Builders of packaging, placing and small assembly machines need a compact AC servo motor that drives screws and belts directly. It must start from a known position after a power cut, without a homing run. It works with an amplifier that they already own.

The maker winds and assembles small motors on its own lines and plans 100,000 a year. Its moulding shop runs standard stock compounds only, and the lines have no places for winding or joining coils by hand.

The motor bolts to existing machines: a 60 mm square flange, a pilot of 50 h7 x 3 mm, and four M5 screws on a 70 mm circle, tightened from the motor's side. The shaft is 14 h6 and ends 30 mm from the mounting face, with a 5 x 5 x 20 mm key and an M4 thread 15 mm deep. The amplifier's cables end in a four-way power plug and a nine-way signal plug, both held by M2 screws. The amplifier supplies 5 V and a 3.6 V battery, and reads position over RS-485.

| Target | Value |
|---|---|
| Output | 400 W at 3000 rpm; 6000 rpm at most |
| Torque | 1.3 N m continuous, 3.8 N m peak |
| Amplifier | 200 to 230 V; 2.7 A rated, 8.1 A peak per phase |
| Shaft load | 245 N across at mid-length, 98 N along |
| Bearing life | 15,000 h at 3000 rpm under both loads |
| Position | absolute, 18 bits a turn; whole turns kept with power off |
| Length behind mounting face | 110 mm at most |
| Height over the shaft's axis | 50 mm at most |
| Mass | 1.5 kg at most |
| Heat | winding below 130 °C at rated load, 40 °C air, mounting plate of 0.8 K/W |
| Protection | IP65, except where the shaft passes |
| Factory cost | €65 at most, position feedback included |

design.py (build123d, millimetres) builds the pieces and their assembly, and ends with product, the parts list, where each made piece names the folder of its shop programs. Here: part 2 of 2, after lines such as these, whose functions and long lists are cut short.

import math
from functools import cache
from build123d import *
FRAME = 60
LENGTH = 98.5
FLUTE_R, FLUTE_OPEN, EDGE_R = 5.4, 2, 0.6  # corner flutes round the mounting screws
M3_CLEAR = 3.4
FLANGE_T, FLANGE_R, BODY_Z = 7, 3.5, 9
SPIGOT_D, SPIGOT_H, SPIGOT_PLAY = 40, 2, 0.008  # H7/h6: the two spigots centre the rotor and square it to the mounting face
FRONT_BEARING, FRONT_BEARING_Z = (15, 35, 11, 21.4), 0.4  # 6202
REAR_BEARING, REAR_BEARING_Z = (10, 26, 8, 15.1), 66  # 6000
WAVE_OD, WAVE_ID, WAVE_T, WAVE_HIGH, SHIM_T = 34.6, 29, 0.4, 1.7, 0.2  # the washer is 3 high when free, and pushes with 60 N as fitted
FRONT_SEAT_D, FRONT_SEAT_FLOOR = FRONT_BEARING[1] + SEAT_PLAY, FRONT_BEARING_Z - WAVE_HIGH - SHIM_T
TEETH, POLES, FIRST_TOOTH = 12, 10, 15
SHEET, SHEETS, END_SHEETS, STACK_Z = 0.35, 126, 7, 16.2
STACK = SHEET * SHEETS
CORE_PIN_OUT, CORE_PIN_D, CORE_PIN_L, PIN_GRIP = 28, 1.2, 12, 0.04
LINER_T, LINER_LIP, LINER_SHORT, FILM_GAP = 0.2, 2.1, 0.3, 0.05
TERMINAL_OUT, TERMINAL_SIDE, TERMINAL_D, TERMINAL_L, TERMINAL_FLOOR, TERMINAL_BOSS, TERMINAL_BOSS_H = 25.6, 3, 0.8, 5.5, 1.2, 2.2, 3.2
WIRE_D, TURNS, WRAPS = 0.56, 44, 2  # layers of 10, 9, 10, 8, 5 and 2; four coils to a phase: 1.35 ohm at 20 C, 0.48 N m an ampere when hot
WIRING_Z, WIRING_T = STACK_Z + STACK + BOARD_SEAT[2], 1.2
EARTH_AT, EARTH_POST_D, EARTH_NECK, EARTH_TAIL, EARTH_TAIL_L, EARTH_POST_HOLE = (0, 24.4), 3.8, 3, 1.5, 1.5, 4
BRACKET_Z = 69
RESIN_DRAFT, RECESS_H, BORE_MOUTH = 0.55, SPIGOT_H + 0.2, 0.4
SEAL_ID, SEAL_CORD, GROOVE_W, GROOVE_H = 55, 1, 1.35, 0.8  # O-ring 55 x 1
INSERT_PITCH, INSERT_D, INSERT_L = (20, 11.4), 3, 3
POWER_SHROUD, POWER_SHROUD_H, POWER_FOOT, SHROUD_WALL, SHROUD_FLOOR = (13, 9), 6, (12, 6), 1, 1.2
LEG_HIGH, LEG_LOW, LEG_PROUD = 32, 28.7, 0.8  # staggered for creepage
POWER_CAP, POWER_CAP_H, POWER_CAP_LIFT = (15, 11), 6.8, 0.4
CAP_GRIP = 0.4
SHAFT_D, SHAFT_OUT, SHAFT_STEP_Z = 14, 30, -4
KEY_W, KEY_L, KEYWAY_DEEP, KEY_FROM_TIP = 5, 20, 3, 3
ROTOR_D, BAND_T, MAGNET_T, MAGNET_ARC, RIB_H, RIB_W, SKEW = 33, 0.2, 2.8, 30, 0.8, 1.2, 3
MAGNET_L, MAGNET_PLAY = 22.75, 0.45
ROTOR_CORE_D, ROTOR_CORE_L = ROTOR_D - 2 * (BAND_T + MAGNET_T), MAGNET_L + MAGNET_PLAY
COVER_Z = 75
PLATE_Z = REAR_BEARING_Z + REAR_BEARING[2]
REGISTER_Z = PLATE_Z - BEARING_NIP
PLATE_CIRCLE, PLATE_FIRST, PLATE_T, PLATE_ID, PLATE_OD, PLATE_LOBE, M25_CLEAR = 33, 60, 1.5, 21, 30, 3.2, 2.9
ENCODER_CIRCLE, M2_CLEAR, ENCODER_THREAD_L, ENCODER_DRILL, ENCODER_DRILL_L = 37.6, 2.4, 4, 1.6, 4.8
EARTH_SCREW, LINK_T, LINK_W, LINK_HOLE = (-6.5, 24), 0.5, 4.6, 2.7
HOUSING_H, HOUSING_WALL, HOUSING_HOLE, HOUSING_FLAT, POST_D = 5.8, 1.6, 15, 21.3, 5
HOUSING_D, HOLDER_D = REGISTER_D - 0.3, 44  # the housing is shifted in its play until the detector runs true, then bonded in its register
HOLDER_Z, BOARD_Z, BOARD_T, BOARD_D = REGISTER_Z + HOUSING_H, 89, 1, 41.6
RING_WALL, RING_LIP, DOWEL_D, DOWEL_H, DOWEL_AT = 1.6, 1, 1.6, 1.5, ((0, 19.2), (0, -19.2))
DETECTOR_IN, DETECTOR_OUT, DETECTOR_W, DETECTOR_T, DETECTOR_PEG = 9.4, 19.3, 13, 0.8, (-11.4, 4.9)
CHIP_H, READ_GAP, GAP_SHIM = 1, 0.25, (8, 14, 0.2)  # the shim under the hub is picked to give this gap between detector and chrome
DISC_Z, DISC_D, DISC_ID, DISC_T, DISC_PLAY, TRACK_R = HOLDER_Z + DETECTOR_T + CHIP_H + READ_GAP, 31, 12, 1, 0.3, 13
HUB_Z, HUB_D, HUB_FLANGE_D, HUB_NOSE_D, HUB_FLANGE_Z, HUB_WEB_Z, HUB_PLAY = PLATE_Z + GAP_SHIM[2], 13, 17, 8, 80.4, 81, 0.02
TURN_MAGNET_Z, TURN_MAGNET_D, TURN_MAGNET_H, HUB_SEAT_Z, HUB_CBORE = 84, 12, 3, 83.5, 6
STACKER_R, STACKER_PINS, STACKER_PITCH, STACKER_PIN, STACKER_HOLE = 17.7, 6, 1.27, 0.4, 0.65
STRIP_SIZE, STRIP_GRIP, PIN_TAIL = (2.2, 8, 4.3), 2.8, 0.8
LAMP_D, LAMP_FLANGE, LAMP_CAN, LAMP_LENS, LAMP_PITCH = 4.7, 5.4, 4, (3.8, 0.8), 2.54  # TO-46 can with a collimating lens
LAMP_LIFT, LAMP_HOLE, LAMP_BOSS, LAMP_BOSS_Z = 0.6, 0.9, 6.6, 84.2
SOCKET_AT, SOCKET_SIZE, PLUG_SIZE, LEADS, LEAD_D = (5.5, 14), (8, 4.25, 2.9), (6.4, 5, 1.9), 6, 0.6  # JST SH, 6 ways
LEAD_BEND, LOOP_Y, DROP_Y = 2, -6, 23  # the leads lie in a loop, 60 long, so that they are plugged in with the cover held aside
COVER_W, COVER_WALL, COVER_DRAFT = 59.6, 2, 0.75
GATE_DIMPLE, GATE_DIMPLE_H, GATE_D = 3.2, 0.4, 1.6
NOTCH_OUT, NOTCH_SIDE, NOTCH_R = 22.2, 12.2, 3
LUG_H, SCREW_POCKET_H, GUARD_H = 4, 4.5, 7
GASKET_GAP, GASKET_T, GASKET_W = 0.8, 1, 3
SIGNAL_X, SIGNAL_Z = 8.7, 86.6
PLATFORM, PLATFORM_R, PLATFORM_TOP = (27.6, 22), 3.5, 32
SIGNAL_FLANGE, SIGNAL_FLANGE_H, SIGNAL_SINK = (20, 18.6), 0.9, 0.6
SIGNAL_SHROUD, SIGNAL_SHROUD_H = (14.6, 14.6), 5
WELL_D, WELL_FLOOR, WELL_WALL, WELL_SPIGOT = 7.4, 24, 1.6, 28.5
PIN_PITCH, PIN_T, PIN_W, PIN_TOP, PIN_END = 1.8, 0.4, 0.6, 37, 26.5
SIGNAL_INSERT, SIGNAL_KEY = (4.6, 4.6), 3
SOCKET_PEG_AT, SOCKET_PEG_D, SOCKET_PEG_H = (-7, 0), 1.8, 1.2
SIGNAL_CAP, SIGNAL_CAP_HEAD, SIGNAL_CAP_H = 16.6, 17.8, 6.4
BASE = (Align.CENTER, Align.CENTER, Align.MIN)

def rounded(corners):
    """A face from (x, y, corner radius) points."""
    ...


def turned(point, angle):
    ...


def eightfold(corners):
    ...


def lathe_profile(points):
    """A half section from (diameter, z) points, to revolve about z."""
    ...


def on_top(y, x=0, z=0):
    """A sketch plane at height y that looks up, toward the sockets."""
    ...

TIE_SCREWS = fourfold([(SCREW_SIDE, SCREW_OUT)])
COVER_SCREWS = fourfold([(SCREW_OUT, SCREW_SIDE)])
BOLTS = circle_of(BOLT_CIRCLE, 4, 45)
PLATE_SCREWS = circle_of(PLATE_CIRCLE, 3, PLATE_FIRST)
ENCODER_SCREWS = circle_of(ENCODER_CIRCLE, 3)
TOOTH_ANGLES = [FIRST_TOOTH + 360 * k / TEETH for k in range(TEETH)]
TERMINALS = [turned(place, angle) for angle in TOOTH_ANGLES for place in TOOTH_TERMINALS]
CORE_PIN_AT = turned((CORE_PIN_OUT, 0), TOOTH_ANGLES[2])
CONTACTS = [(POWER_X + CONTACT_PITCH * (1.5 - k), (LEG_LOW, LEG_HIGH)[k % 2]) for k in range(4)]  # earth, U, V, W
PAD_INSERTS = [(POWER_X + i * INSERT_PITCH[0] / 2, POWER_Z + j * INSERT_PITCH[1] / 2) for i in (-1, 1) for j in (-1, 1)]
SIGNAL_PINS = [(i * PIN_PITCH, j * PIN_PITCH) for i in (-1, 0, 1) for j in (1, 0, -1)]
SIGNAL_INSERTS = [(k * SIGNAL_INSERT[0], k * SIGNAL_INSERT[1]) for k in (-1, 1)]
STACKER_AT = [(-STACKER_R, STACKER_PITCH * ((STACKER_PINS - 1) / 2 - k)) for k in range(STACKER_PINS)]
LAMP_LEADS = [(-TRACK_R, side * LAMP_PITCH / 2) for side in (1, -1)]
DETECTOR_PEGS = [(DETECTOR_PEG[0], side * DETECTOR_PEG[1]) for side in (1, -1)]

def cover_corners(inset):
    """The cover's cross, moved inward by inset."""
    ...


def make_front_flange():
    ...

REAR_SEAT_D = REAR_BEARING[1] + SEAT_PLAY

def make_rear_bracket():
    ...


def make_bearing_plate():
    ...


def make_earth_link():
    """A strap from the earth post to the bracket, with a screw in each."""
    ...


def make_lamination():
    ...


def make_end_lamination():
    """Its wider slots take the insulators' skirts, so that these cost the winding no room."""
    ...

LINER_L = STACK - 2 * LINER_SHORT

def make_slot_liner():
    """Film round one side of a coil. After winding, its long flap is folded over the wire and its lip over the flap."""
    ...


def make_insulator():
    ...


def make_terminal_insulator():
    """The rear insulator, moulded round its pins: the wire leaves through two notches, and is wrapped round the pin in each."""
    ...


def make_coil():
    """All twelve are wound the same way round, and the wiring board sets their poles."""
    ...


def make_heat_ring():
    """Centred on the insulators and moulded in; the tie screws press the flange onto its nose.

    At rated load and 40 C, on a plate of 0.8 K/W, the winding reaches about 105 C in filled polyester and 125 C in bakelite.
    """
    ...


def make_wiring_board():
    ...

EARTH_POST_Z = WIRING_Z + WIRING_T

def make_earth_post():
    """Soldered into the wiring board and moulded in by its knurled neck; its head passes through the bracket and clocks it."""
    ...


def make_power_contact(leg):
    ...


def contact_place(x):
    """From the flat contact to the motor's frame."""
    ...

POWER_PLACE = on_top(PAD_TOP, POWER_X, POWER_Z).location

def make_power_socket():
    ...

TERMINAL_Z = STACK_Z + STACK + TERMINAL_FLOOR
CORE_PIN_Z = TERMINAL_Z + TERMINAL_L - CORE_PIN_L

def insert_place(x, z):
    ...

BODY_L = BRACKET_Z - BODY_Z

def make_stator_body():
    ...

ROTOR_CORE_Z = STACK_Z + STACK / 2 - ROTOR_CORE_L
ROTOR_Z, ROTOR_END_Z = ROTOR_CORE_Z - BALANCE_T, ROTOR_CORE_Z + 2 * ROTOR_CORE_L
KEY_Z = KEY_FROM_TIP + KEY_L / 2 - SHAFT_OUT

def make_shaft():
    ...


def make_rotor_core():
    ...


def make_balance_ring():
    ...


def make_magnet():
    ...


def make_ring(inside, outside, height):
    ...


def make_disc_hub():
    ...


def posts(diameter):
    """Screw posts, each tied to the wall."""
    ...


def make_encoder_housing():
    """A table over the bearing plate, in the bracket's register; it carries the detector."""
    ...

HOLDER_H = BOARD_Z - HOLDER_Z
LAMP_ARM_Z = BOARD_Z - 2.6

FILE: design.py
def make_lamp_holder():
    """The dust ring round the disc, with the lamp's seat and the rim that takes the encoder board."""
    arm, boss = LAMP_ARM_Z - HOLDER_Z, LAMP_BOSS_Z - HOLDER_Z
    inside = HOLDER_D / 2 - RING_WALL
    with BuildPart() as holder:
        with BuildSketch(Plane.XY.offset(HOLDER_H)):
            Circle(HOLDER_D / 2)
        extrude(amount=-HOLDER_H, taper=1)
        with BuildSketch():
            Circle(inside)
            add(posts(POST_D - 0.2), mode=Mode.SUBTRACT)
            with Locations(*DOWEL_AT):
                Circle(DOWEL_D / 2 + 0.9, mode=Mode.SUBTRACT)
        extrude(amount=HOLDER_H, taper=0.75, mode=Mode.SUBTRACT)
        with BuildSketch(Plane.XY.offset(HOLDER_H)):
            Circle(HOLDER_D / 2)
            Circle(BOARD_D / 2 + 0.15, mode=Mode.SUBTRACT)
        extrude(amount=RING_LIP)
        with BuildSketch(Plane.XY.offset(arm)):
            Polygon((-TRACK_R, -LAMP_BOSS / 2), (-TRACK_R, LAMP_BOSS / 2), (0.5 - inside, 7.5), (-inside - 0.8, 0), (0.5 - inside, -7.5), align=None)
            with Locations((-STACKER_R, 0)):
                RectangleRounded(STRIP_SIZE[0] + 0.5, STRIP_SIZE[1] + 0.5, 0.3, mode=Mode.SUBTRACT)
        extrude(amount=RING_WALL)
        with BuildSketch(Plane.XY.offset(arm)):
            with Locations((-TRACK_R, 0)):
                Circle(LAMP_BOSS / 2)
        extrude(amount=RING_WALL)
        with BuildSketch(Plane.XY.offset(arm)):
            with Locations((-TRACK_R, 0)):
                Circle(LAMP_BOSS / 2)
        extrude(amount=boss - arm, taper=1)
        with Locations((-TRACK_R, 0)):
            Cylinder(LAMP_D / 2 + 0.1, HOLDER_H, align=BASE, mode=Mode.SUBTRACT)
        with Locations(*ENCODER_SCREWS):
            Cone(M2_CLEAR / 2 + 0.1, M2_CLEAR / 2 - 0.03, HOLDER_H, align=BASE, mode=Mode.SUBTRACT)
        with Locations(*[(*place, -DOWEL_H) for place in DOWEL_AT]):
            Cone(DOWEL_D / 2 - 0.1, DOWEL_D / 2, DOWEL_H, align=BASE)
    return holder.part


def make_detector_board():
    with BuildPart() as board:
        with BuildSketch():
            add(rounded(DETECTOR_CORNERS))
            for diameter, places in ((STACKER_HOLE, STACKER_AT), (DOWEL_D, DETECTOR_PEGS)):
                with Locations(*places):
                    Circle(diameter / 2, mode=Mode.SUBTRACT)
        extrude(amount=DETECTOR_T)
    return board.part


DETECTOR_CORNERS = [(-DETECTOR_IN, -DETECTOR_W / 2, 0), (-DETECTOR_IN, DETECTOR_W / 2, 0), (1.5 - DETECTOR_OUT, DETECTOR_W / 2, 0), (-DETECTOR_OUT, DETECTOR_W / 2 - 1.5, 0),
                    (-DETECTOR_OUT, 1.5 - DETECTOR_W / 2, 0), (1.5 - DETECTOR_OUT, -DETECTOR_W / 2, 0)]


def make_encoder_board():
    with BuildPart() as board:
        with BuildSketch():
            Circle(BOARD_D / 2)
            for diameter, places in ((M2_CLEAR - 0.2, ENCODER_SCREWS), (STACKER_HOLE, STACKER_AT), (LAMP_HOLE, LAMP_LEADS)):
                with Locations(*places):
                    Circle(diameter / 2, mode=Mode.SUBTRACT)
        extrude(amount=BOARD_T)
    return board.part


def make_stacker():
    """The pin strip that the encoder board plugs onto; z = 0 is the detector board's top."""
    tip = BOARD_Z - STRIP_SIZE[2] + STRIP_GRIP - HOLDER_Z - DETECTOR_T
    with BuildPart() as strip:
        Box(2.1, STACKER_PITCH * STACKER_PINS, 1.5, align=BASE)
        with Locations(*[(0, y, -DETECTOR_T - PIN_TAIL) for _, y in STACKER_AT]):
            Box(STACKER_PIN, STACKER_PIN, tip + DETECTOR_T + PIN_TAIL, align=BASE)
    return strip.part


def make_stacker_socket():
    """z = 0 is the encoder board's underside."""
    with BuildPart() as strip:
        Box(*STRIP_SIZE, align=(Align.CENTER, Align.CENTER, Align.MAX))
        with Locations(*[(0, y, -STRIP_SIZE[2]) for _, y in STACKER_AT]):
            Box(STACKER_PIN, STACKER_PIN, STRIP_GRIP + 0.6, align=BASE, mode=Mode.SUBTRACT)
        with Locations(*[(0, y) for _, y in STACKER_AT]):
            Box(STACKER_PIN, STACKER_PIN, BOARD_T + PIN_TAIL, align=BASE)
    return strip.part


def make_lamp():
    """A point source behind a lens: its parallel beam keeps the shadows of the 0.08 mm lines sharp."""
    across, high = LAMP_LENS
    with BuildPart() as lamp:
        with BuildSketch(Plane.XZ):
            with BuildLine():
                Polyline((0, LAMP_CAN + high), (0, 0), (LAMP_FLANGE / 2, 0), (LAMP_FLANGE / 2, 0.3), (LAMP_D / 2, 0.3), (LAMP_D / 2, LAMP_CAN), (across / 2, LAMP_CAN))
                TangentArc((0, LAMP_CAN + high), (across / 2, LAMP_CAN), tangent=(1, 0))
            make_face()
        revolve(axis=Axis.Z)
        with Locations(*[(side * LAMP_PITCH / 2, 0) for side in (-1, 1)]):
            Cylinder(0.25, LAMP_LIFT + BOARD_T + PIN_TAIL, align=(Align.CENTER, Align.CENTER, Align.MAX))
    return lamp.part


def make_lead_socket():
    with BuildPart() as socket:
        Box(*SOCKET_SIZE, align=BASE)
        with Locations((0, SOCKET_SIZE[1] / 2, SOCKET_SIZE[2] / 2)):
            Box(PLUG_SIZE[0], 6, PLUG_SIZE[2], mode=Mode.SUBTRACT)
    return socket.part


def make_lead_plug():
    with BuildPart() as plug:
        Box(*PLUG_SIZE, align=(Align.CENTER, Align.MIN, Align.CENTER))
        with Locations((0, PLUG_SIZE[1] - 0.5, 0)):
            Box(PLUG_SIZE[0] + 0.6, 1, PLUG_SIZE[2] + 0.6)
    return plug.part


# ---------------------------------------------------------------- cover, encoder socket and caps

COVER_L = LENGTH - COVER_Z


def lug_outline(mirrored):
    """What fills a notch of the cover out to the body's outline."""
    flute = BOLTS[0][0] - FLUTE_R
    corners = [(NOTCH_OUT - 1.2, NOTCH_SIDE - 1.2, 0), (COVER_W / 2, NOTCH_SIDE - 1.2, 0), (COVER_W / 2, flute - 0.2, EDGE_R), (NOTCH_OUT + 1.4, flute, 3), (NOTCH_OUT - 1.2, flute + 1, 0)]
    return rounded([(y, x, r) for x, y, r in corners[::-1]] if mirrored else corners)


def cover_room():
    with BuildPart() as room:
        extrude(rounded(cover_corners(COVER_WALL)), amount=COVER_L - COVER_WALL)
        draft(room.faces().sort_by(Axis.Z)[1:-1], Plane.XY, COVER_DRAFT)
    return room.part


def screw_pockets():
    """Room for the tie screws' heads, behind which a guard wall keeps them from being undone."""
    far, near = FRAME / 2 + 0.1, NOTCH_OUT + 1
    mouth = rounded([(NOTCH_SIDE + 0.2, NOTCH_OUT + 0.2, NOTCH_R), (near, NOTCH_OUT + 0.2, 0), (near, far, 0), (NOTCH_SIDE + 0.2, far, 0)])
    with BuildPart() as pockets:
        for k in range(4):
            extrude(Rot(0, 0, 90 * k) * mouth, amount=SCREW_POCKET_H, taper=COVER_DRAFT)
    return pockets.part


def socket_well():
    z = SIGNAL_Z - COVER_Z
    with BuildPart() as well:
        with BuildSketch(on_top(PLATFORM_TOP, SIGNAL_X, z)):
            RectangleRounded(SIGNAL_FLANGE[0] + 0.3, SIGNAL_FLANGE[1] + 0.3, PLATFORM_R - 0.5)
        extrude(amount=-SIGNAL_SINK)
        with BuildSketch(on_top(PLATFORM_TOP, SIGNAL_X, z)):
            Circle(WELL_D / 2 + 0.1)
        extrude(amount=WELL_FLOOR - PLATFORM_TOP, taper=0.6)
        with BuildSketch(on_top(PLATFORM_TOP - SIGNAL_SINK, SIGNAL_X, z)), Locations(SOCKET_PEG_AT):
            Circle(SOCKET_PEG_D / 2 + 0.1)
        extrude(amount=-SOCKET_PEG_H - 0.3, taper=1)
    return well.part


def platform():
    """The slab that carries the encoder socket, and overhangs one notch."""
    with BuildPart() as slab:
        with BuildSketch(on_top(FRAME / 2 - 1, SIGNAL_X, SIGNAL_Z - COVER_Z)):
            RectangleRounded(*PLATFORM, PLATFORM_R)
        extrude(amount=PLATFORM_TOP - FRAME / 2 + 1)
        fillet(slab.faces().sort_by(Axis.Y)[-1].edges(), 0.4)
        rise = COVER_L * math.tan(math.radians(COVER_DRAFT))
        underside = rounded([(FRAME / 2 - 2, GUARD_H, 0), (FRAME / 2, GUARD_H, 0), (FRAME / 2 + rise, GUARD_H + COVER_L, 0), (FRAME / 2 - 2, GUARD_H + COVER_L, 0)])
        extrude(Plane.YZ.offset(NOTCH_SIDE - 1.2) * underside, amount=FRAME / 2, dir=(1, 0, 0), mode=Mode.SUBTRACT)
    return slab.part


@cache
def make_encoder_cover():
    z = SIGNAL_Z - COVER_Z
    with BuildPart() as cover:
        extrude(rounded(cover_corners(0)), amount=COVER_L)
        draft(cover.faces().sort_by(Axis.Z)[1:-1], Plane.XY, COVER_DRAFT)
        fillet(cover.faces().sort_by(Axis.Z)[-1].edges(), 0.5)
        for k in range(4):
            for mirrored, height in ((False, LUG_H), (True, GUARD_H)):
                extrude(Rot(0, 0, 90 * k) * lug_outline(mirrored), amount=height, taper=COVER_DRAFT)
        add(platform())
        block = [(NOTCH_SIDE - 1.5, NOTCH_OUT - 1, 0), (SIGNAL_X + WELL_D / 2 + WELL_WALL, NOTCH_OUT - 1, 0), (SIGNAL_X + WELL_D / 2 + WELL_WALL, FRAME / 2 + 1, 0), (NOTCH_SIDE - 1.5, FRAME / 2 + 1, 0)]
        extrude(Pos(0, 0, GUARD_H - 1) * rounded(block), amount=z + WELL_D / 2 + WELL_WALL - GUARD_H + 1, taper=COVER_DRAFT)  # wall round the lead well
        add([cover_room(), screw_pockets()], mode=Mode.SUBTRACT)
        add(socket_well(), mode=Mode.SUBTRACT)
        extrude(rounded(cover_corners(-0.3)), amount=GASKET_GAP, mode=Mode.SUBTRACT)  # the lugs stand on the bracket and set the gasket's squeeze
        with Locations(*COVER_SCREWS):
            Cone(M3_CLEAR / 2 + 0.05, M3_CLEAR / 2, LUG_H, align=BASE, mode=Mode.SUBTRACT)
        with Locations((0, 0, COVER_L - GATE_DIMPLE_H)):  # the gate's scar lies in a dimple
            Cone(GATE_DIMPLE / 2 - GATE_DIMPLE_H, GATE_DIMPLE / 2, GATE_DIMPLE_H, align=BASE, mode=Mode.SUBTRACT)
            Cylinder(GATE_D / 2, GATE_DIMPLE_H, align=BASE)
    return cover.part


def make_cover_gasket():
    with BuildPart() as gasket:
        with BuildSketch():
            add(rounded(cover_corners(0)))
            add(rounded(gasket_window()), mode=Mode.SUBTRACT)
        extrude(amount=GASKET_T)
    return gasket.part


def gasket_window():
    out, side, inner = COVER_W / 2 - GASKET_W, NOTCH_SIDE - GASKET_W, NOTCH_OUT - GASKET_W
    return eightfold([(out, side, 1), (inner + 2.6, side, 2), (inner, side + 3.6, 2), (inner, inner - 1, 0.5)])


SIGNAL_PLACE = on_top(PLATFORM_TOP, SIGNAL_X, SIGNAL_Z).location
PIN_CORNERS = [(x, y - PLATFORM_TOP, r) for x, y, r in [(PIN_W / 2, PIN_END, 0.2), (PIN_W / 2, 30.2, 0), (PIN_W / 2 + 0.2, 30.4, 0), (PIN_W / 2 + 0.2, 31.4, 0), (PIN_W / 2, 31.6, 0), (PIN_W / 2, PIN_TOP, 0.25)]]
PIN_CORNERS += [(-x, y, r) for x, y, r in PIN_CORNERS[::-1]]


def make_signal_contact():
    with BuildPart() as contact:
        extrude(rounded(PIN_CORNERS), amount=PIN_T)
    return contact.part


def pin_place(x, y):
    """From the flat contact to the encoder socket's own frame."""
    return Pos(x, y + PIN_T / 2, 0) * Rot(90, 0, 0)


SIGNAL_BOSS_TOP = SIGNAL_FLANGE_H + INSERT_L + 0.6


def signal_inserts():
    with BuildPart() as nuts:
        with Locations(*[(*place, SIGNAL_BOSS_TOP - INSERT_L) for place in SIGNAL_INSERTS]):
            Cylinder(INSERT_D / 2, INSERT_L, align=BASE)
    return [*nuts.solids(), *[pin_place(*place) * make_signal_contact() for place in SIGNAL_PINS]]


def make_signal_socket():
    top = SIGNAL_FLANGE_H + SIGNAL_SHROUD_H
    half = SIGNAL_SHROUD[0] / 2 - 1.1 * SHROUD_WALL
    keyed = rounded([(-half, -half, 1), (half - SIGNAL_KEY, -half, 1), (half, SIGNAL_KEY - half, 1), (half, half, 1), (-half, half, 1)])  # one corner, filled up to the rim, keys the plug
    with BuildPart() as socket:
        with BuildSketch(Plane.XY.offset(-SIGNAL_SINK)):
            RectangleRounded(*SIGNAL_FLANGE, PLATFORM_R - 0.5)
        extrude(amount=SIGNAL_SINK + SIGNAL_FLANGE_H)
        fillet(socket.faces().sort_by(Axis.Z)[-1].edges(), 0.4)
        with BuildSketch(Plane.XY.offset(SIGNAL_FLANGE_H)):
            RectangleRounded(*SIGNAL_SHROUD, 2)
        extrude(amount=SIGNAL_SHROUD_H, taper=1)
        with BuildSketch(Plane.XY.offset(top)):
            add(keyed)
        extrude(amount=SIGNAL_BOSS_TOP - top, mode=Mode.SUBTRACT)
        with BuildSketch(Plane.XY.offset(SIGNAL_BOSS_TOP)):  # two other corners carry the plug's nuts
            add(keyed)
            with Locations(*[(1.3 * x, 1.3 * y) for x, y in SIGNAL_INSERTS]):
                RectangleRounded(7.6, 7.6, 2.4, mode=Mode.SUBTRACT)
        extrude(amount=SIGNAL_FLANGE_H - SIGNAL_BOSS_TOP, taper=1, mode=Mode.SUBTRACT)
        with BuildSketch(Plane.XY.offset(-SIGNAL_SINK)):
            Circle(WELL_D / 2)
        extrude(amount=WELL_SPIGOT - PLATFORM_TOP + SIGNAL_SINK + 1, taper=1)
        with BuildSketch(Plane.XY.offset(-SIGNAL_SINK)), Locations(SOCKET_PEG_AT):  # lets it into the cover one way round
            Circle(SOCKET_PEG_D / 2)
        extrude(amount=-SOCKET_PEG_H, taper=3)
        add(signal_inserts(), mode=Mode.SUBTRACT)
    return socket.part


def cap_room(shroud, radius, depth, lift):
    """The inside of a cap: the shroud's shape, a little tight."""
    shrink = CAP_GRIP + 2 * lift * math.tan(math.radians(1))
    with BuildPart() as room:
        with BuildSketch():
            RectangleRounded(shroud[0] - shrink, shroud[1] - shrink, radius)
        extrude(amount=depth, taper=1)
    return room.part


def power_cap_room():
    return cap_room(POWER_SHROUD, 1.5, POWER_SHROUD_H - POWER_CAP_LIFT, POWER_CAP_LIFT)


def make_power_cap():
    with BuildPart() as cap:
        with BuildSketch():
            RectangleRounded(*POWER_CAP, 2)
        extrude(amount=POWER_CAP_H, taper=2)
        fillet(cap.faces().sort_by(Axis.Z)[-1].edges(), 1.4)
        revolve(drip(3.8, POWER_CAP_H, 0.8), Axis.Z)
        add(power_cap_room(), mode=Mode.SUBTRACT)
    return cap.part


def drip(radius, base, height):
    """Half section of the swelling and the drip on a cap's top."""
    with BuildSketch(Plane.XZ) as sketch:
        with BuildLine():
            Spline((radius, base), (radius / 2, base + 0.25 * height), (1.3, base + 0.55 * height), (0, base + height), tangents=((-1, 0.1), (-1, 0)))
            Polyline((0, base + height), (0, base - 0.5), (radius, base - 0.5), (radius, base))
        make_face()
    return sketch.sketch


def signal_cap_room():
    return cap_room(SIGNAL_SHROUD, 2, SIGNAL_SHROUD_H, 0)


SIGNAL_CAP_WAIST = 3.8


def make_signal_cap():
    with BuildPart() as cap:
        with BuildSketch(Plane.XY.offset(SIGNAL_CAP_WAIST)):
            RectangleRounded(SIGNAL_CAP_HEAD, SIGNAL_CAP_HEAD, 2.8)
        extrude(amount=SIGNAL_CAP_H - SIGNAL_CAP_WAIST, taper=3)
        fillet(cap.faces().sort_by(Axis.Z)[-1].edges(), 1.8)
        with BuildSketch(Plane.XY.offset(SIGNAL_CAP_WAIST)):
            RectangleRounded(SIGNAL_CAP_HEAD, SIGNAL_CAP_HEAD, 2.8)
        extrude(amount=-SIGNAL_CAP_WAIST, taper=math.degrees(math.atan((SIGNAL_CAP_HEAD - SIGNAL_CAP) / 2 / SIGNAL_CAP_WAIST)))
        revolve(drip(6.6, SIGNAL_CAP_H, 2.4), Axis.Z)
        add(signal_cap_room(), mode=Mode.SUBTRACT)
    return cap.part


# ---------------------------------------------------------------- standard parts

def make_pan_screw(d, length):
    """ISO 7045, cross recess."""
    across, high = {2: (4, 1.6), 2.5: (5, 2.1), 3: (5.6, 2.4)}[d]
    with BuildPart() as screw:
        with BuildSketch(Plane.XZ):
            with BuildLine():
                Polyline((across / 2, 0.45 * high), (across / 2, 0), (d / 2, 0), (d / 2, 0.12 * d - length), (0.38 * d, -length), (0, -length), (0, high), (0.28 * across, high))
                RadiusArc((0.28 * across, high), (across / 2, 0.45 * high), 0.3 * across)
            make_face()
        revolve(axis=Axis.Z)
        for angle in (0, 90):
            wing = Plane.XZ.rotated((0, 0, angle)) * rounded([(-0.5 * d, high, 0), (-0.15 * d, 0.35 * high, 0), (0.15 * d, 0.35 * high, 0), (0.5 * d, high, 0)])
            extrude(wing, amount=0.11 * d, both=True, mode=Mode.SUBTRACT)
    return screw.part


def make_cap_screw(d=3, length=8):
    """ISO 4762 M3."""
    with BuildPart() as screw:
        revolve(lathe_profile([(0, -length), (0.76 * d, -length), (d, 0.12 * d - length), (d, 0), (5.5, 0), (5.5, d - 0.3), (5, d), (0, d)]), Axis.Z)
        with BuildSketch(Plane.XY.offset(d)):
            RegularPolygon(2.5 / 2, 6, major_radius=False)
        extrude(amount=-1.65, mode=Mode.SUBTRACT)
    return screw.part


TIE_SCREW, COVER_SCREW, LINK_SCREW, ENCODER_SCREW = (3, 75), (3, 10), (2.5, 6), (2, 20)
SPRING_WASHERS = {2: (4.4, 0.5), 2.5: (4.8, 0.6), 3: (5.6, 1)}  # outside, thickness


def make_sems_screw(d, length):
    """A pan head screw with its captive spring washer, pressed flat; z = 0 is the washer's underside."""
    outside, thick = SPRING_WASHERS[d]
    with BuildPart() as screw:
        add(make_ring(d + 0.2, outside, thick))
        with Locations(Location((outside / 2, 0, thick / 2), (30, 0, 0))):
            Box(outside / 2, 0.22, 4 * thick, mode=Mode.SUBTRACT)
        add(Pos(0, 0, thick) * make_pan_screw(d, length))
    return screw.part


def make_pin(d, length):
    with BuildPart() as pin:
        Cylinder(d / 2, length, align=BASE)
        chamfer(pin.edges().filter_by(GeomType.CIRCLE), d / 4)
    return pin.part


def make_insert():
    with BuildPart() as insert:
        add(Pos(0, 0, -INSERT_L) * make_ring(2, INSERT_D, INSERT_L))
    return insert.part


def ball_track(bearing, play=0.0):
    bore, outside, width, _ = bearing
    return Pos(0, 0, width / 2) * Torus((outside + bore) / 4, 0.15 * (outside - bore) + play, mode=Mode.PRIVATE)


def make_inner_ring(bearing):
    bore, _, width, land = bearing
    with BuildPart() as ring:
        add(make_ring(bore, land, width))
        add(ball_track(bearing, 0.03), mode=Mode.SUBTRACT)
    return ring.part


def make_outer_ring(bearing):
    """With balls, cage and seals, which lie a little below the ring's faces."""
    _, outside, width, land = bearing
    rim = outside - 0.3 * (outside - land)
    with BuildPart() as ring:
        revolve(lathe_profile([(land + 0.2, 0.3), (rim, 0.3), (rim, 0), (outside - 0.6, 0), (outside, 0.3), (outside, width - 0.3), (outside - 0.6, width),
                               (rim, width), (rim, width - 0.3), (land + 0.2, width - 0.3)]), Axis.Z)
        add(ball_track(bearing))
    return ring.part


def make_wave_washer():
    wave = (WAVE_HIGH - WAVE_T) / 2
    rims = [Edge.make_spline([(*turned((d / 2, 0), a), wave + wave * math.cos(math.radians(3 * a))) for a in range(0, 360, 10)], periodic=True) for d in (WAVE_ID, WAVE_OD)]
    with BuildPart() as washer:
        extrude(Face.make_surface_from_curves(*rims), amount=WAVE_T, dir=(0, 0, 1))
    return washer.part


def make_key():
    with BuildPart() as key:
        with BuildSketch():
            SlotOverall(KEY_L, KEY_W)
        extrude(amount=KEY_W)
        chamfer(key.faces().sort_by(Axis.Z)[0].edges() + key.faces().sort_by(Axis.Z)[-1].edges(), 0.3)
    return key.part


def make_o_ring():
    with BuildPart() as ring:
        Torus((SEAL_ID + SEAL_CORD) / 2, SEAL_CORD / 2)
    return ring.part


# ---------------------------------------------------------------- assembly

MOTOR = Plane((0, 0, FRAME / 2), x_dir=(0, 1, 0), z_dir=(1, 0, 0)).location  # lying on its side, shaft toward -x


def at(z, place=(0, 0), angle=0):
    return MOTOR * Pos(*place, z) * Rot(0, 0, angle)


def spot(x, y, z):
    return list((MOTOR * Pos(x, y, z)).position)


if __name__ == "__main__":
    lamination, end_lamination, liner, coil = make_lamination(), make_end_lamination(), make_slot_liner(), make_coil()
    insulator, terminal_insulator, terminal_pin = make_insulator(), make_terminal_insulator(), make_pin(TERMINAL_D, TERMINAL_L)
    magnet, rotor_core, earth_screw = make_magnet(), make_rotor_core(), make_sems_screw(*LINK_SCREW)
    low_contact, high_contact, signal_contact = make_power_contact(LEG_LOW), make_power_contact(LEG_HIGH), make_signal_contact()
    insert, o_ring, balance_ring = make_insert(), make_o_ring(), make_balance_ring()
    tie_screw, cover_screw, short_screw, encoder_screw = make_sems_screw(*TIE_SCREW), make_sems_screw(*COVER_SCREW), make_pan_screw(2.5, 6), make_sems_screw(*ENCODER_SCREW)
    rotor_halves = [(ROTOR_CORE_Z + k * ROTOR_CORE_L, k * SKEW) for k in range(2)]
    link_angle = math.degrees(math.atan2(EARTH_AT[1] - EARTH_SCREW[1], EARTH_AT[0] - EARTH_SCREW[0]))
    plug_y = SOCKET_AT[1] - SOCKET_SIZE[1] / 2 + 3
    plug_z = BOARD_Z + BOARD_T + SOCKET_SIZE[2] / 2

    assembly = Compound(children=[
        at(0) * make_front_flange(),  # Front flange-1
        at(BODY_Z) * make_stator_body(),  # Stator body-1
        at(BODY_Z) * make_heat_ring(),  # Heat ring-1
        *[at(STACK_Z + k * SHEET) * lamination for k in range(END_SHEETS, SHEETS - END_SHEETS)],  # Lamination
        *[at(STACK_Z + (first + k) * SHEET) * end_lamination for first in (0, SHEETS - END_SHEETS) for k in range(END_SHEETS)],  # End lamination
        *[at(STACK_Z + LINER_SHORT, angle=a) * side * liner for side in (Pos(0, 0, 0), Pos(0, 0, LINER_L) * Rot(180, 0, 0)) for a in TOOTH_ANGLES],  # Slot liner
        *[at(STACK_Z, angle=a) * Rot(180, 0, 0) * insulator for a in TOOTH_ANGLES],  # Insulator
        *[at(STACK_Z + STACK, angle=a) * terminal_insulator for a in TOOTH_ANGLES],  # Terminal insulator
        *[at(TERMINAL_Z, place) * terminal_pin for place in TERMINALS],  # Terminal pin
        *[at(STACK_Z, angle=a) * coil for a in TOOTH_ANGLES],  # Coil
        at(CORE_PIN_Z, CORE_PIN_AT) * make_pin(CORE_PIN_D, CORE_PIN_L),  # Core earth pin-1
        at(EARTH_POST_Z, EARTH_AT) * make_earth_post(),  # Earth post-1

        at(WIRING_Z) * make_wiring_board(),  # Wiring board-1
        MOTOR * POWER_PLACE * make_power_socket(),  # Power socket-1
        *[MOTOR * contact_place(x) * low_contact for x, leg in CONTACTS if leg == LEG_LOW],  # Long power contact
        *[MOTOR * contact_place(x) * high_contact for x, leg in CONTACTS if leg == LEG_HIGH],  # Short power contact
        *[MOTOR * insert_place(*place) * insert for place in PAD_INSERTS],  # Plug nut
        *[MOTOR * SIGNAL_PLACE * Pos(*place, SIGNAL_BOSS_TOP) * insert for place in SIGNAL_INSERTS],  # Plug nut
        *[at(z) * o_ring for z in (BODY_Z + GROOVE_H / 2, BRACKET_Z - GROOVE_H / 2)],  # O-ring
        at(0) * make_shaft(),  # Shaft-1
        MOTOR * on_top(SHAFT_D / 2 - KEYWAY_DEEP, z=KEY_Z).location * Rot(0, 0, 90) * make_key(),  # Key-1
        *[at(z, angle=a) * rotor_core for z, a in rotor_halves],  # Rotor core
        *[at(z + MAGNET_PLAY / 2, angle=a + 360 * k / POLES) * magnet for z, a in rotor_halves for k in range(POLES)],  # Magnet
        *[at(z) * balance_ring for z in (ROTOR_Z, ROTOR_END_Z)],  # Balance ring
        at(ROTOR_CORE_Z) * make_ring(ROTOR_D - 2 * BAND_T, ROTOR_D, 2 * ROTOR_CORE_L),  # Magnet band-1
        at(FRONT_SEAT_FLOOR) * make_ring(WAVE_ID - 1, WAVE_OD, SHIM_T),  # Shim-1
        at(FRONT_SEAT_FLOOR + SHIM_T) * make_wave_washer(),  # Wave washer-1
        at(FRONT_BEARING_Z) * make_inner_ring(FRONT_BEARING),  # Front bearing inner ring-1
        at(FRONT_BEARING_Z) * make_outer_ring(FRONT_BEARING),  # Front bearing outer ring-1
        at(REAR_BEARING_Z) * make_inner_ring(REAR_BEARING),  # Rear bearing inner ring-1
        at(REAR_BEARING_Z) * make_outer_ring(REAR_BEARING),  # Rear bearing outer ring-1
        at(BRACKET_Z) * make_rear_bracket(),  # Rear bracket-1
        *[at(COVER_Z, place) * tie_screw for place in TIE_SCREWS],  # Tie screw
        at(PLATE_Z) * make_bearing_plate(),  # Bearing plate-1
        *[at(PLATE_Z + PLATE_T, place) * short_screw for place in PLATE_SCREWS],  # Plate screw
        at(COVER_Z, EARTH_SCREW, link_angle) * make_earth_link(),  # Earth link-1
        *[at(COVER_Z + LINK_T, place) * earth_screw for place in (EARTH_SCREW, EARTH_AT)],  # Earth screw
        at(REGISTER_Z) * make_encoder_housing(),  # Encoder housing-1
        at(HOLDER_Z) * make_detector_board(),  # Detector board-1
        at(HOLDER_Z + DETECTOR_T, (-STACKER_R, 0)) * make_stacker(),  # Board stacker-1
        at(PLATE_Z) * make_ring(*GAP_SHIM),  # Gap shim-1
        at(HUB_Z) * make_disc_hub(),  # Disc hub-1
        at(DISC_Z) * make_ring(DISC_ID, DISC_D, DISC_T),  # Code disc-1
        at(TURN_MAGNET_Z) * make_ring(HUB_NOSE_D, TURN_MAGNET_D, TURN_MAGNET_H),  # Turn magnet-1
        at(HUB_SEAT_Z) * make_cap_screw(),  # Hub screw-1
        at(HOLDER_Z) * make_lamp_holder(),  # Lamp holder-1
        at(BOARD_Z - LAMP_LIFT, (-TRACK_R, 0), 90) * Rot(180, 0, 0) * make_lamp(),  # Lamp-1
        at(BOARD_Z, (-STACKER_R, 0)) * make_stacker_socket(),  # Stacker socket-1
        at(BOARD_Z) * make_encoder_board(),  # Encoder board-1
        *[at(BOARD_Z + BOARD_T, place) * encoder_screw for place in ENCODER_SCREWS],  # Encoder screw
        at(BOARD_Z + BOARD_T, SOCKET_AT, 180) * make_lead_socket(),  # Lead socket-1
        at(plug_z, (SOCKET_AT[0], plug_y), 180) * make_lead_plug(),  # Lead plug-1
        at(COVER_Z) * make_cover_gasket(),  # Cover gasket-1
        at(COVER_Z) * make_encoder_cover(),  # Encoder cover-1
        *[at(COVER_Z + LUG_H, place) * cover_screw for place in COVER_SCREWS],  # Cover screw
        MOTOR * SIGNAL_PLACE * make_signal_socket(),  # Encoder socket-1
        *[MOTOR * SIGNAL_PLACE * pin_place(*place) * signal_contact for place in SIGNAL_PINS],  # Signal contact
        MOTOR * POWER_PLACE * Pos(0, 0, POWER_CAP_LIFT) * make_power_cap(),  # Power cap-1
        MOTOR * SIGNAL_PLACE * Pos(0, 0, SIGNAL_FLANGE_H) * make_signal_cap(),  # Encoder cap-1
    ])

    def copies(name, count, first=1):
        return [f"{name}-{k}" for k in range(first, first + count)]

    def made(name, material, finish, **more):
        return {name: {"folder": name.lower().replace(" ", "_"), "material": material, "finish": finish, **more}}

    def sems(d, length, grams):
        return {"bought": f"pan head screw M{d:g} x {length} with captive spring washer (sems), cross recess", "material": "steel", "finish": "zinc steel", "grams": grams,
                "threads": [{"male": True, "d": d, "pitch": {2: 0.4, 2.5: 0.45, 3: 0.5}[d], "from": [0, 0, 0], "to": [0, 0, SPRING_WASHERS[d][1] - length]}]}

    def bearing(number, sizes):
        return {"bought": f"ball bearing {number}-2RZ C3, {sizes[0]} x {sizes[1]} x {sizes[2]}, non-contact seals, urea grease for 150 C", "material": "steel", "finish": "bright steel"}

    def each(pieces, other, how):
        return [[piece, other, how] for piece in pieces]

    def put(pieces, way, travel):
        return {"put": [pieces] if isinstance(pieces, str) else pieces, "from": way, "travel": travel}

    def fit(diameter, z, size):
        return {"at": [diameter / 2, 0, z], "size": size}

    def outward(angle):
        return [0, *turned((1, 0), angle)]

    FRONT, REAR, TOP, BELOW = [-1, 0, 0], [1, 0, 0], [0, 0, 1], [0, 0, -1]
    end_sheets = copies("End lamination", 2 * END_SHEETS)
    laminations = end_sheets[:END_SHEETS] + copies("Lamination", SHEETS - 2 * END_SHEETS) + end_sheets[END_SHEETS:]
    liners, insulators, terminal_insulators = copies("Slot liner", 2 * TEETH), copies("Insulator", TEETH), copies("Terminal insulator", TEETH)
    coils, terminals, earth_pins = copies("Coil", TEETH), copies("Terminal pin", 2 * TEETH), ["Core earth pin-1", "Earth post-1"]
    magnets, signal_contacts = copies("Magnet", 2 * POLES), copies("Signal contact", len(SIGNAL_PINS))
    contacts = copies("Long power contact", 2) + copies("Short power contact", 2)
    pad_nuts, signal_nuts = copies("Plug nut", 4), copies("Plug nut", 2, 5)

    def encoder_lead(k, colour):
        """From the plug in a loop behind the board, then down past the lamp holder to its contact."""
        x, (pin_x, pin_y) = SOCKET_AT[0] + k - (LEADS - 1) / 2, SIGNAL_PINS[k]
        pin_x, pin_z, back = SIGNAL_X + pin_x, SIGNAL_Z - pin_y, plug_z + 2 * LEAD_BEND
        lane = pin_x + (k % 3 - 1) * LEAD_D
        way = [((x, plug_y - PLUG_SIZE[1], plug_z), BELOW), ((x, LOOP_Y, plug_z), BELOW), ((x, LOOP_Y - LEAD_BEND, plug_z + LEAD_BEND), REAR), ((x, LOOP_Y, back), TOP),
               ((lane, DROP_Y - LEAD_BEND, back), TOP), ((lane, DROP_Y, back - LEAD_BEND), FRONT), ((lane, DROP_Y, pin_z + PIN_END - DROP_Y), FRONT), ((pin_x, PIN_END, pin_z), TOP)]
        return {"d": LEAD_D, "finish": f"{colour} plastic", "through": [["stator", spot(*point), heading] for point, heading in way]}

    product = {
        "name": "AC servo motor, 60 mm frame, 400 W",
        "yearly": 100000,
        "pieces": {
            **made("Front flange", "aluminium A380", "aluminium"),
            **made("Stator body", "bakelite", "#242625 plastic"),
            **made("Lamination", "electrical steel M270-35A", "steel"),
            **made("End lamination", "electrical steel M270-35A", "steel"),
            **made("Insulator", "PBT-GF30 V0", "black plastic"),
            **made("Terminal insulator", "PBT-GF30 V0", "black plastic"),
            **made("Heat ring", "aluminium A380", "aluminium"),
            **made("Earth post", "brass C360", "tinned"),
            **made("Wiring board", "FR4", "green plastic"),
            **made("Power socket", "PBT-GF30 V0", "black plastic"),
            **made("Long power contact", "brass C260", "gold"),
            **made("Short power contact", "brass C260", "gold"),
            **made("Shaft", "steel C45", "bright steel"),
            **made("Rotor core", "sintered steel", "steel"),
            **made("Balance ring", "brass C260", "brass"),
            **made("Rear bracket", "aluminium A380", "#1f2120 paint"),
            **made("Bearing plate", "steel DC01", "zinc steel"),
            **made("Earth link", "copper", "tinned"),
            **made("Encoder housing", "PPS-GF40", "black plastic"),
            **made("Detector board", "FR4", "green plastic"),
            **made("Disc hub", "aluminium 6061-T6", "aluminium"),
            **made("Lamp holder", "PBT-GF30", "black plastic"),
            **made("Encoder board", "FR4", "green plastic"),
            **made("Cover gasket", "rubber NBR", "black rubber"),
            **made("Encoder cover", "PBT-GF30 V0", "#242625 plastic"),
            **made("Encoder socket", "PBT-GF30 V0", "#242625 plastic"),
            **made("Signal contact", "phosphor bronze", "gold"),
            **made("Power cap", "TPE", "#141414 plastic"),
            **made("Encoder cap", "TPE", "#141414 plastic"),
            "Coil": {"bought": f"enamelled copper wire {WIRE_D} mm, class 180, {TURNS} turns", "material": "copper", "finish": "copper", "grams": 10.7},
            "Slot liner": {"bought": "slot insulation, creased polyester film and fleece (DMD) 0.2 mm, class F", "material": "PET", "finish": "white plastic", "grams": 0.25},
            "Terminal pin": {"bought": "terminal pin 0.8 x 5.5, tinned brass", "material": "brass", "finish": "tinned", "grams": 0.023},
            "Core earth pin": {"bought": "knurled terminal pin 1.2 x 12, tinned brass", "material": "brass", "finish": "tinned", "grams": 0.11},
            "Magnet": {"bought": "arc magnet 32.6 x 27 x 22.75, 30 degrees, neodymium N42SH", "material": "neodymium magnet", "finish": "nickel", "grams": 3.7},
            "Magnet band": {"bought": "resin-coated glass-fibre banding tape 0.2 mm", "material": "glass fibre", "finish": "#c9b37a plastic", "grams": 1.75},
            "Front bearing inner ring": bearing(6202, FRONT_BEARING),
            "Front bearing outer ring": bearing(6202, FRONT_BEARING),
            "Rear bearing inner ring": bearing(6000, REAR_BEARING),
            "Rear bearing outer ring": bearing(6000, REAR_BEARING),
            "Wave washer": {"bought": "wave spring washer for bearing 6202, 34.6 x 29 x 0.4, 60 N", "material": "spring steel", "finish": "bright steel", "grams": 0.878, "flexible": True},
            "Shim": {"bought": "bearing shim 28 x 34.6 x 0.2", "material": "steel", "finish": "bright steel", "grams": 0.5},
            "Gap shim": {"bought": "shim ring 8 x 14 x 0.2, steel, DIN 988", "material": "steel", "finish": "bright steel", "grams": 0.16},
            "Key": {"bought": "parallel key DIN6885 A 5 x 5 x 20, steel C45", "material": "steel C45", "finish": "#77787a steel", "grams": 3.71},
            "O-ring": {"bought": "ORING 55x1", "material": "rubber NBR"},
            "Plug nut": {"bought": "INSERT M2x3", "finish": "nickel"},
            "Tie screw": sems(*TIE_SCREW, 4.3),
            "Cover screw": sems(*COVER_SCREW, 1),
            "Plate screw": {"bought": "ISO7045 M2.5x6"},
            "Earth screw": sems(*LINK_SCREW, 0.5),
            "Encoder screw": sems(*ENCODER_SCREW, 0.55),
            "Hub screw": {"bought": "ISO4762 M3x8", "finish": "stainless steel"},
            "Code disc": {"bought": "glass code disc 31 x 12 x 1, chrome nonius tracks, 18 bits", "material": "glass", "finish": "clear", "grams": 1.6},
            "Turn magnet": {"bought": "ring magnet 12 x 8 x 3, magnetised across, neodymium", "material": "neodymium magnet", "finish": "nickel", "grams": 1.41},
            "Lamp": {"bought": "infrared point-source LED lamp for encoders, TO-46 with collimating lens, 850 nm, 1.5 V 20 mA, 125 C", "material": "glass", "finish": "clear", "grams": 0.3},
            "Board stacker": {"bought": "pin header 1 x 6, 1.27 mm pitch, 8.7 mm pins, 1 A", "material": "brass", "finish": "gold", "grams": 0.15},
            "Stacker socket": {"bought": "socket strip 1 x 6, 1.27 mm pitch, 4.3 mm high, 1 A", "material": "PBT", "finish": "black plastic", "grams": 0.15},
            "Lead socket": {"bought": "connector socket JST SM06B-SRSS-TB, 6 ways, 1 A", "material": "PA6", "finish": "ivory plastic", "grams": 0.15},
            "Lead plug": {"bought": "connector plug JST SHR-06V-S, 6 ways, keyed, 1 A", "material": "PBT", "finish": "white plastic", "grams": 0.08},
        },
        "bodies": {
            "stator": ["Front flange-1"],
            "rotor": ["Shaft-1", "Key-1", *copies("Rotor core", 2), *copies("Balance ring", 2), *magnets, "Magnet band-1", "Front bearing inner ring-1", "Rear bearing inner ring-1",
                      "Gap shim-1", "Disc hub-1", "Code disc-1", "Turn magnet-1", "Hub screw-1"],
        },
        "joins": [
            *each(laminations + insulators + terminal_insulators + coils + liners + terminals + earth_pins, "Stator body-1", "overmould"),
            *each(contacts + pad_nuts + ["Heat ring-1", "Wiring board-1", "Power socket-1"], "Stator body-1", "overmould"),
            *[[pin, terminal_insulators[k // 2], "overmould"] for k, pin in enumerate(terminals)],
            *[[pin, coils[k // 2], "solder"] for k, pin in enumerate(terminals)],
            *each(terminals + contacts + earth_pins, "Wiring board-1", "solder"),
            *each(end_sheets[END_SHEETS:], "Core earth pin-1", "press"),  # it bites the bare edges of these sheets, and the dimples earth the rest
            *each(contacts, "Power socket-1", "overmould"),
            *each(signal_contacts + signal_nuts, "Encoder socket-1", "overmould"),
            *each(["Key-1", *copies("Rotor core", 2), "Front bearing inner ring-1", "Rear bearing inner ring-1"], "Shaft-1", "press"),
            *each(magnets[:POLES], "Rotor core-1", "glue"),
            *each(magnets[POLES:], "Rotor core-2", "glue"),
            *each(magnets, "Magnet band-1", "glue"),
            *each(copies("Balance ring", 2), "Shaft-1", "glue"),
            *each(["Code disc-1", "Turn magnet-1"], "Disc hub-1", "glue"),
            *each(["Stacker socket-1", "Lamp-1", "Lead socket-1"], "Encoder board-1", "solder"),
            ["Board stacker-1", "Detector board-1", "solder"],
            ["Detector board-1", "Encoder housing-1", "glue"],
            ["Encoder housing-1", "Rear bracket-1", "glue"],  # epoxy keeps the encoder's zero; the screws only hold lamp holder and board
            ["Lead plug-1", "Lead socket-1", "press"], ["Board stacker-1", "Stacker socket-1", "press"],  # held by their contact springs, and pulled apart by hand
            ["Cover gasket-1", "Encoder cover-1", "glue"],  # self-adhesive
            ["Encoder socket-1", "Encoder cover-1", "glue"],
            ["Power cap-1", "Power socket-1", "press"],
            ["Encoder cap-1", "Encoder socket-1", "press"],
        ],
        "joints": [{"name": "shaft", "type": "hinge", "on": "stator", "moves": "rotor", "at": spot(0, 0, 0), "axis": REAR}],
        "drives": [{"joint": "shaft", "by": ["Coil-1", "Magnet-1"], "rated": 1.3, "peak": 3.8, "speed": 36000, "brake": False}],
        "tools": [{"on": "Shaft-1", "at": spot(0, 0, -SHAFT_OUT / 2), "payload_kg": 25}],  # the rating is 245 N across the shaft, not a carried weight
        # Rails, all from the amplifier, which also holds the fuses, the overload trip and the stop circuit (it cuts the inverter and shorts the windings):
        #   U, V, W: inverter on 200 to 230 V, 2.7 A rated, 8.1 A peak; power socket, contacts, wiring board, terminal pins, 12 coils in star
        #   earth: power socket, wiring board; from there by the core earth pin to the laminations, and by earth post and earth link to rear bracket, tie screws, flange
        #   5 V, 0.1 A and the 3.6 V battery: encoder socket, encoder leads, plug, encoder board; one 3.3 V regulator feeds lamp, detector and line driver,
        #     a second feeds controller and turn sensors from the 5 V or, without it, from the battery; the controller watches both
        #   position: detector, board stacker, encoder board, RS-485 pair in the encoder leads, encoder socket
        "cables": [encoder_lead(k, colour) for k, colour in enumerate(("red", "black", "blue", "white", "orange", "grey"))],
        "order": [
            {"group": "rotor", "steps": [
                {"put": ["Shaft-1"]},
                put("Balance ring-1", REAR, 70), put("Rotor core-1", REAR, 70), put("Rotor core-2", REAR, 50),
                *[put(name, outward(k // POLES * SKEW + 360 * k / POLES), 10) for k, name in enumerate(magnets)],
                put("Balance ring-2", REAR, 25),
                {"put": ["Magnet band-1"], "in_place": "wound"},
                put(["Front bearing inner ring-1", "Front bearing outer ring-1"], FRONT, 45)]},
            # The terminal insulators, the two sockets and the stator body are not slid on but moulded round what is there
            *[{"group": f"terminals {k + 1}", "steps": [{"put": terminals[2 * k:2 * k + 2]}, put(name, FRONT, 5)]} for k, name in enumerate(terminal_insulators)],
            {"group": "power socket", "steps": [{"put": contacts}, put("Power socket-1", TOP, 10)]},
            {"group": "wiring", "steps": [{"put": ["Wiring board-1"]}, put("@power socket", FRONT, 10), put("Earth post-1", REAR, 10)]},
            {"group": "stator", "steps": [
                {"put": laminations[:1]}, *[put(name, REAR, 5) for name in laminations[1:]],
                put(liners[:TEETH], REAR, 50), put(liners[TEETH:], REAR, 50),
                *[put(insulators[k::2], FRONT, 10) for k in range(2)], *[put(f"@terminals {k + 1}", REAR, 10) for k in range(TEETH)],
                # The core is opened into a straight row and wound in layers, then closed round a mandrel and laser-welded at its seam. It is drawn closed throughout
                {"put": coils, "in_place": "wound"},
                put("Core earth pin-1", REAR, 15), put("@wiring", REAR, 15), put("Heat ring-1", FRONT, 10), put(pad_nuts, TOP, 10),
                put("Stator body-1", TOP, 70),
                put("O-ring-1", FRONT, 5), put("O-ring-2", REAR, 5)]},
            {"group": "detector", "steps": [{"put": ["Detector board-1"]}, put("Board stacker-1", REAR, 10), put("Encoder housing-1", FRONT, 10)]},
            {"group": "encoder board", "steps": [{"put": ["Encoder board-1"]}, put("Lead socket-1", REAR, 10), put(["Lamp-1", "Stacker socket-1"], FRONT, 10)]},
            {"group": "encoder socket", "steps": [{"put": signal_contacts + signal_nuts}, put("Encoder socket-1", TOP, 10)]},
            {"group": "cover", "steps": [{"put": ["Encoder cover-1"]}, put("@encoder socket", TOP, 15), put("Cover gasket-1", FRONT, 5)]},
            {"put": ["Front flange-1"]},
            put("Shim-1", REAR, 20), put("Wave washer-1", REAR, 20), put("@rotor", REAR, 50), put("@stator", REAR, 80), put("Rear bracket-1", REAR, 25),
            put(["Rear bearing inner ring-1", "Rear bearing outer ring-1"], REAR, 20),
            put(copies("Tie screw", 4), REAR, 80),
            put("Bearing plate-1", REAR, 15), put(copies("Plate screw", 3), REAR, 15),
            put("Earth link-1", REAR, 10), put(copies("Earth screw", 2), REAR, 15),
            put("@detector", REAR, 15), put("Gap shim-1", REAR, 20), put("Disc hub-1", REAR, 25), put("Hub screw-1", REAR, 20),
            # The shaft is turned under a camera, and the disc is nudged in its play until its tracks run true within 0.003; then its adhesive is cured by light
            put("Code disc-1", REAR, 15), put("Turn magnet-1", REAR, 10),
            put("Lamp holder-1", REAR, 20), put("@encoder board", REAR, 15), put(copies("Encoder screw", 3), REAR, 25),
            put("Lead plug-1", BELOW, 5), put("@cover", REAR, 30),  # the plug hangs on the cover's leads
            put(copies("Cover screw", 4), REAR, 30),
            put("Key-1", TOP, 10), put(["Power cap-1", "Encoder cap-1"], TOP, 12),
        ],
        "show": [{"move": {"shaft": 90}, "seconds": 0.6}, {"move": {"shaft": 180}, "seconds": 0.6}, {"move": {"shaft": -180}, "seconds": 1.3},
                 {"move": {"shaft": 1080}, "seconds": 2.5, "steady": True}, {"move": {"shaft": 720}, "seconds": 1}],
        "tolerances": {
            "Front flange": {"features": [fit(SPIGOT_D - SPIGOT_PLAY, BODY_Z + SPIGOT_H / 2, "js6"), fit(FRONT_SEAT_D, FRONT_BEARING_Z + FRONT_BEARING[2] / 2, "JS6")]},
            "Rear bracket": {"features": [fit(SPIGOT_D - SPIGOT_PLAY, -SPIGOT_H / 2, "js6"), fit(REAR_SEAT_D, REAR_BEARING_Z + REAR_BEARING[2] / 2 - BRACKET_Z, "JS6")]},
            "Stator body": {"features": [fit(SPIGOT_D, z, "H7") for z in (RECESS_H / 2, BODY_L - RECESS_H / 2)]},
        },
        "stands": False,
        "mounted": ["Front flange-1"],
        "spec": {
            "grams": 1500, "size": [SHAFT_OUT + LENGTH, FRAME, None], "mates": [["Front flange-1", "PCD 70"]],
            "volts": 200, "watts": 400,  # from the amplifier's inverter, not from the mains
            "ip": 65,  # with the plugs screwed on, and but for the shaft's passage
            "loads": [{"on": "Shaft-1", "newtons": 245, "way": [0, 0, -1], "at": spot(0, 0, -SHAFT_OUT / 2)},
                      {"on": "Shaft-1", "newtons": 98, "way": REAR, "at": spot(0, 0, -SHAFT_OUT)}, {"joint": "shaft", "newton_metres": 3.8}],
        },
    }
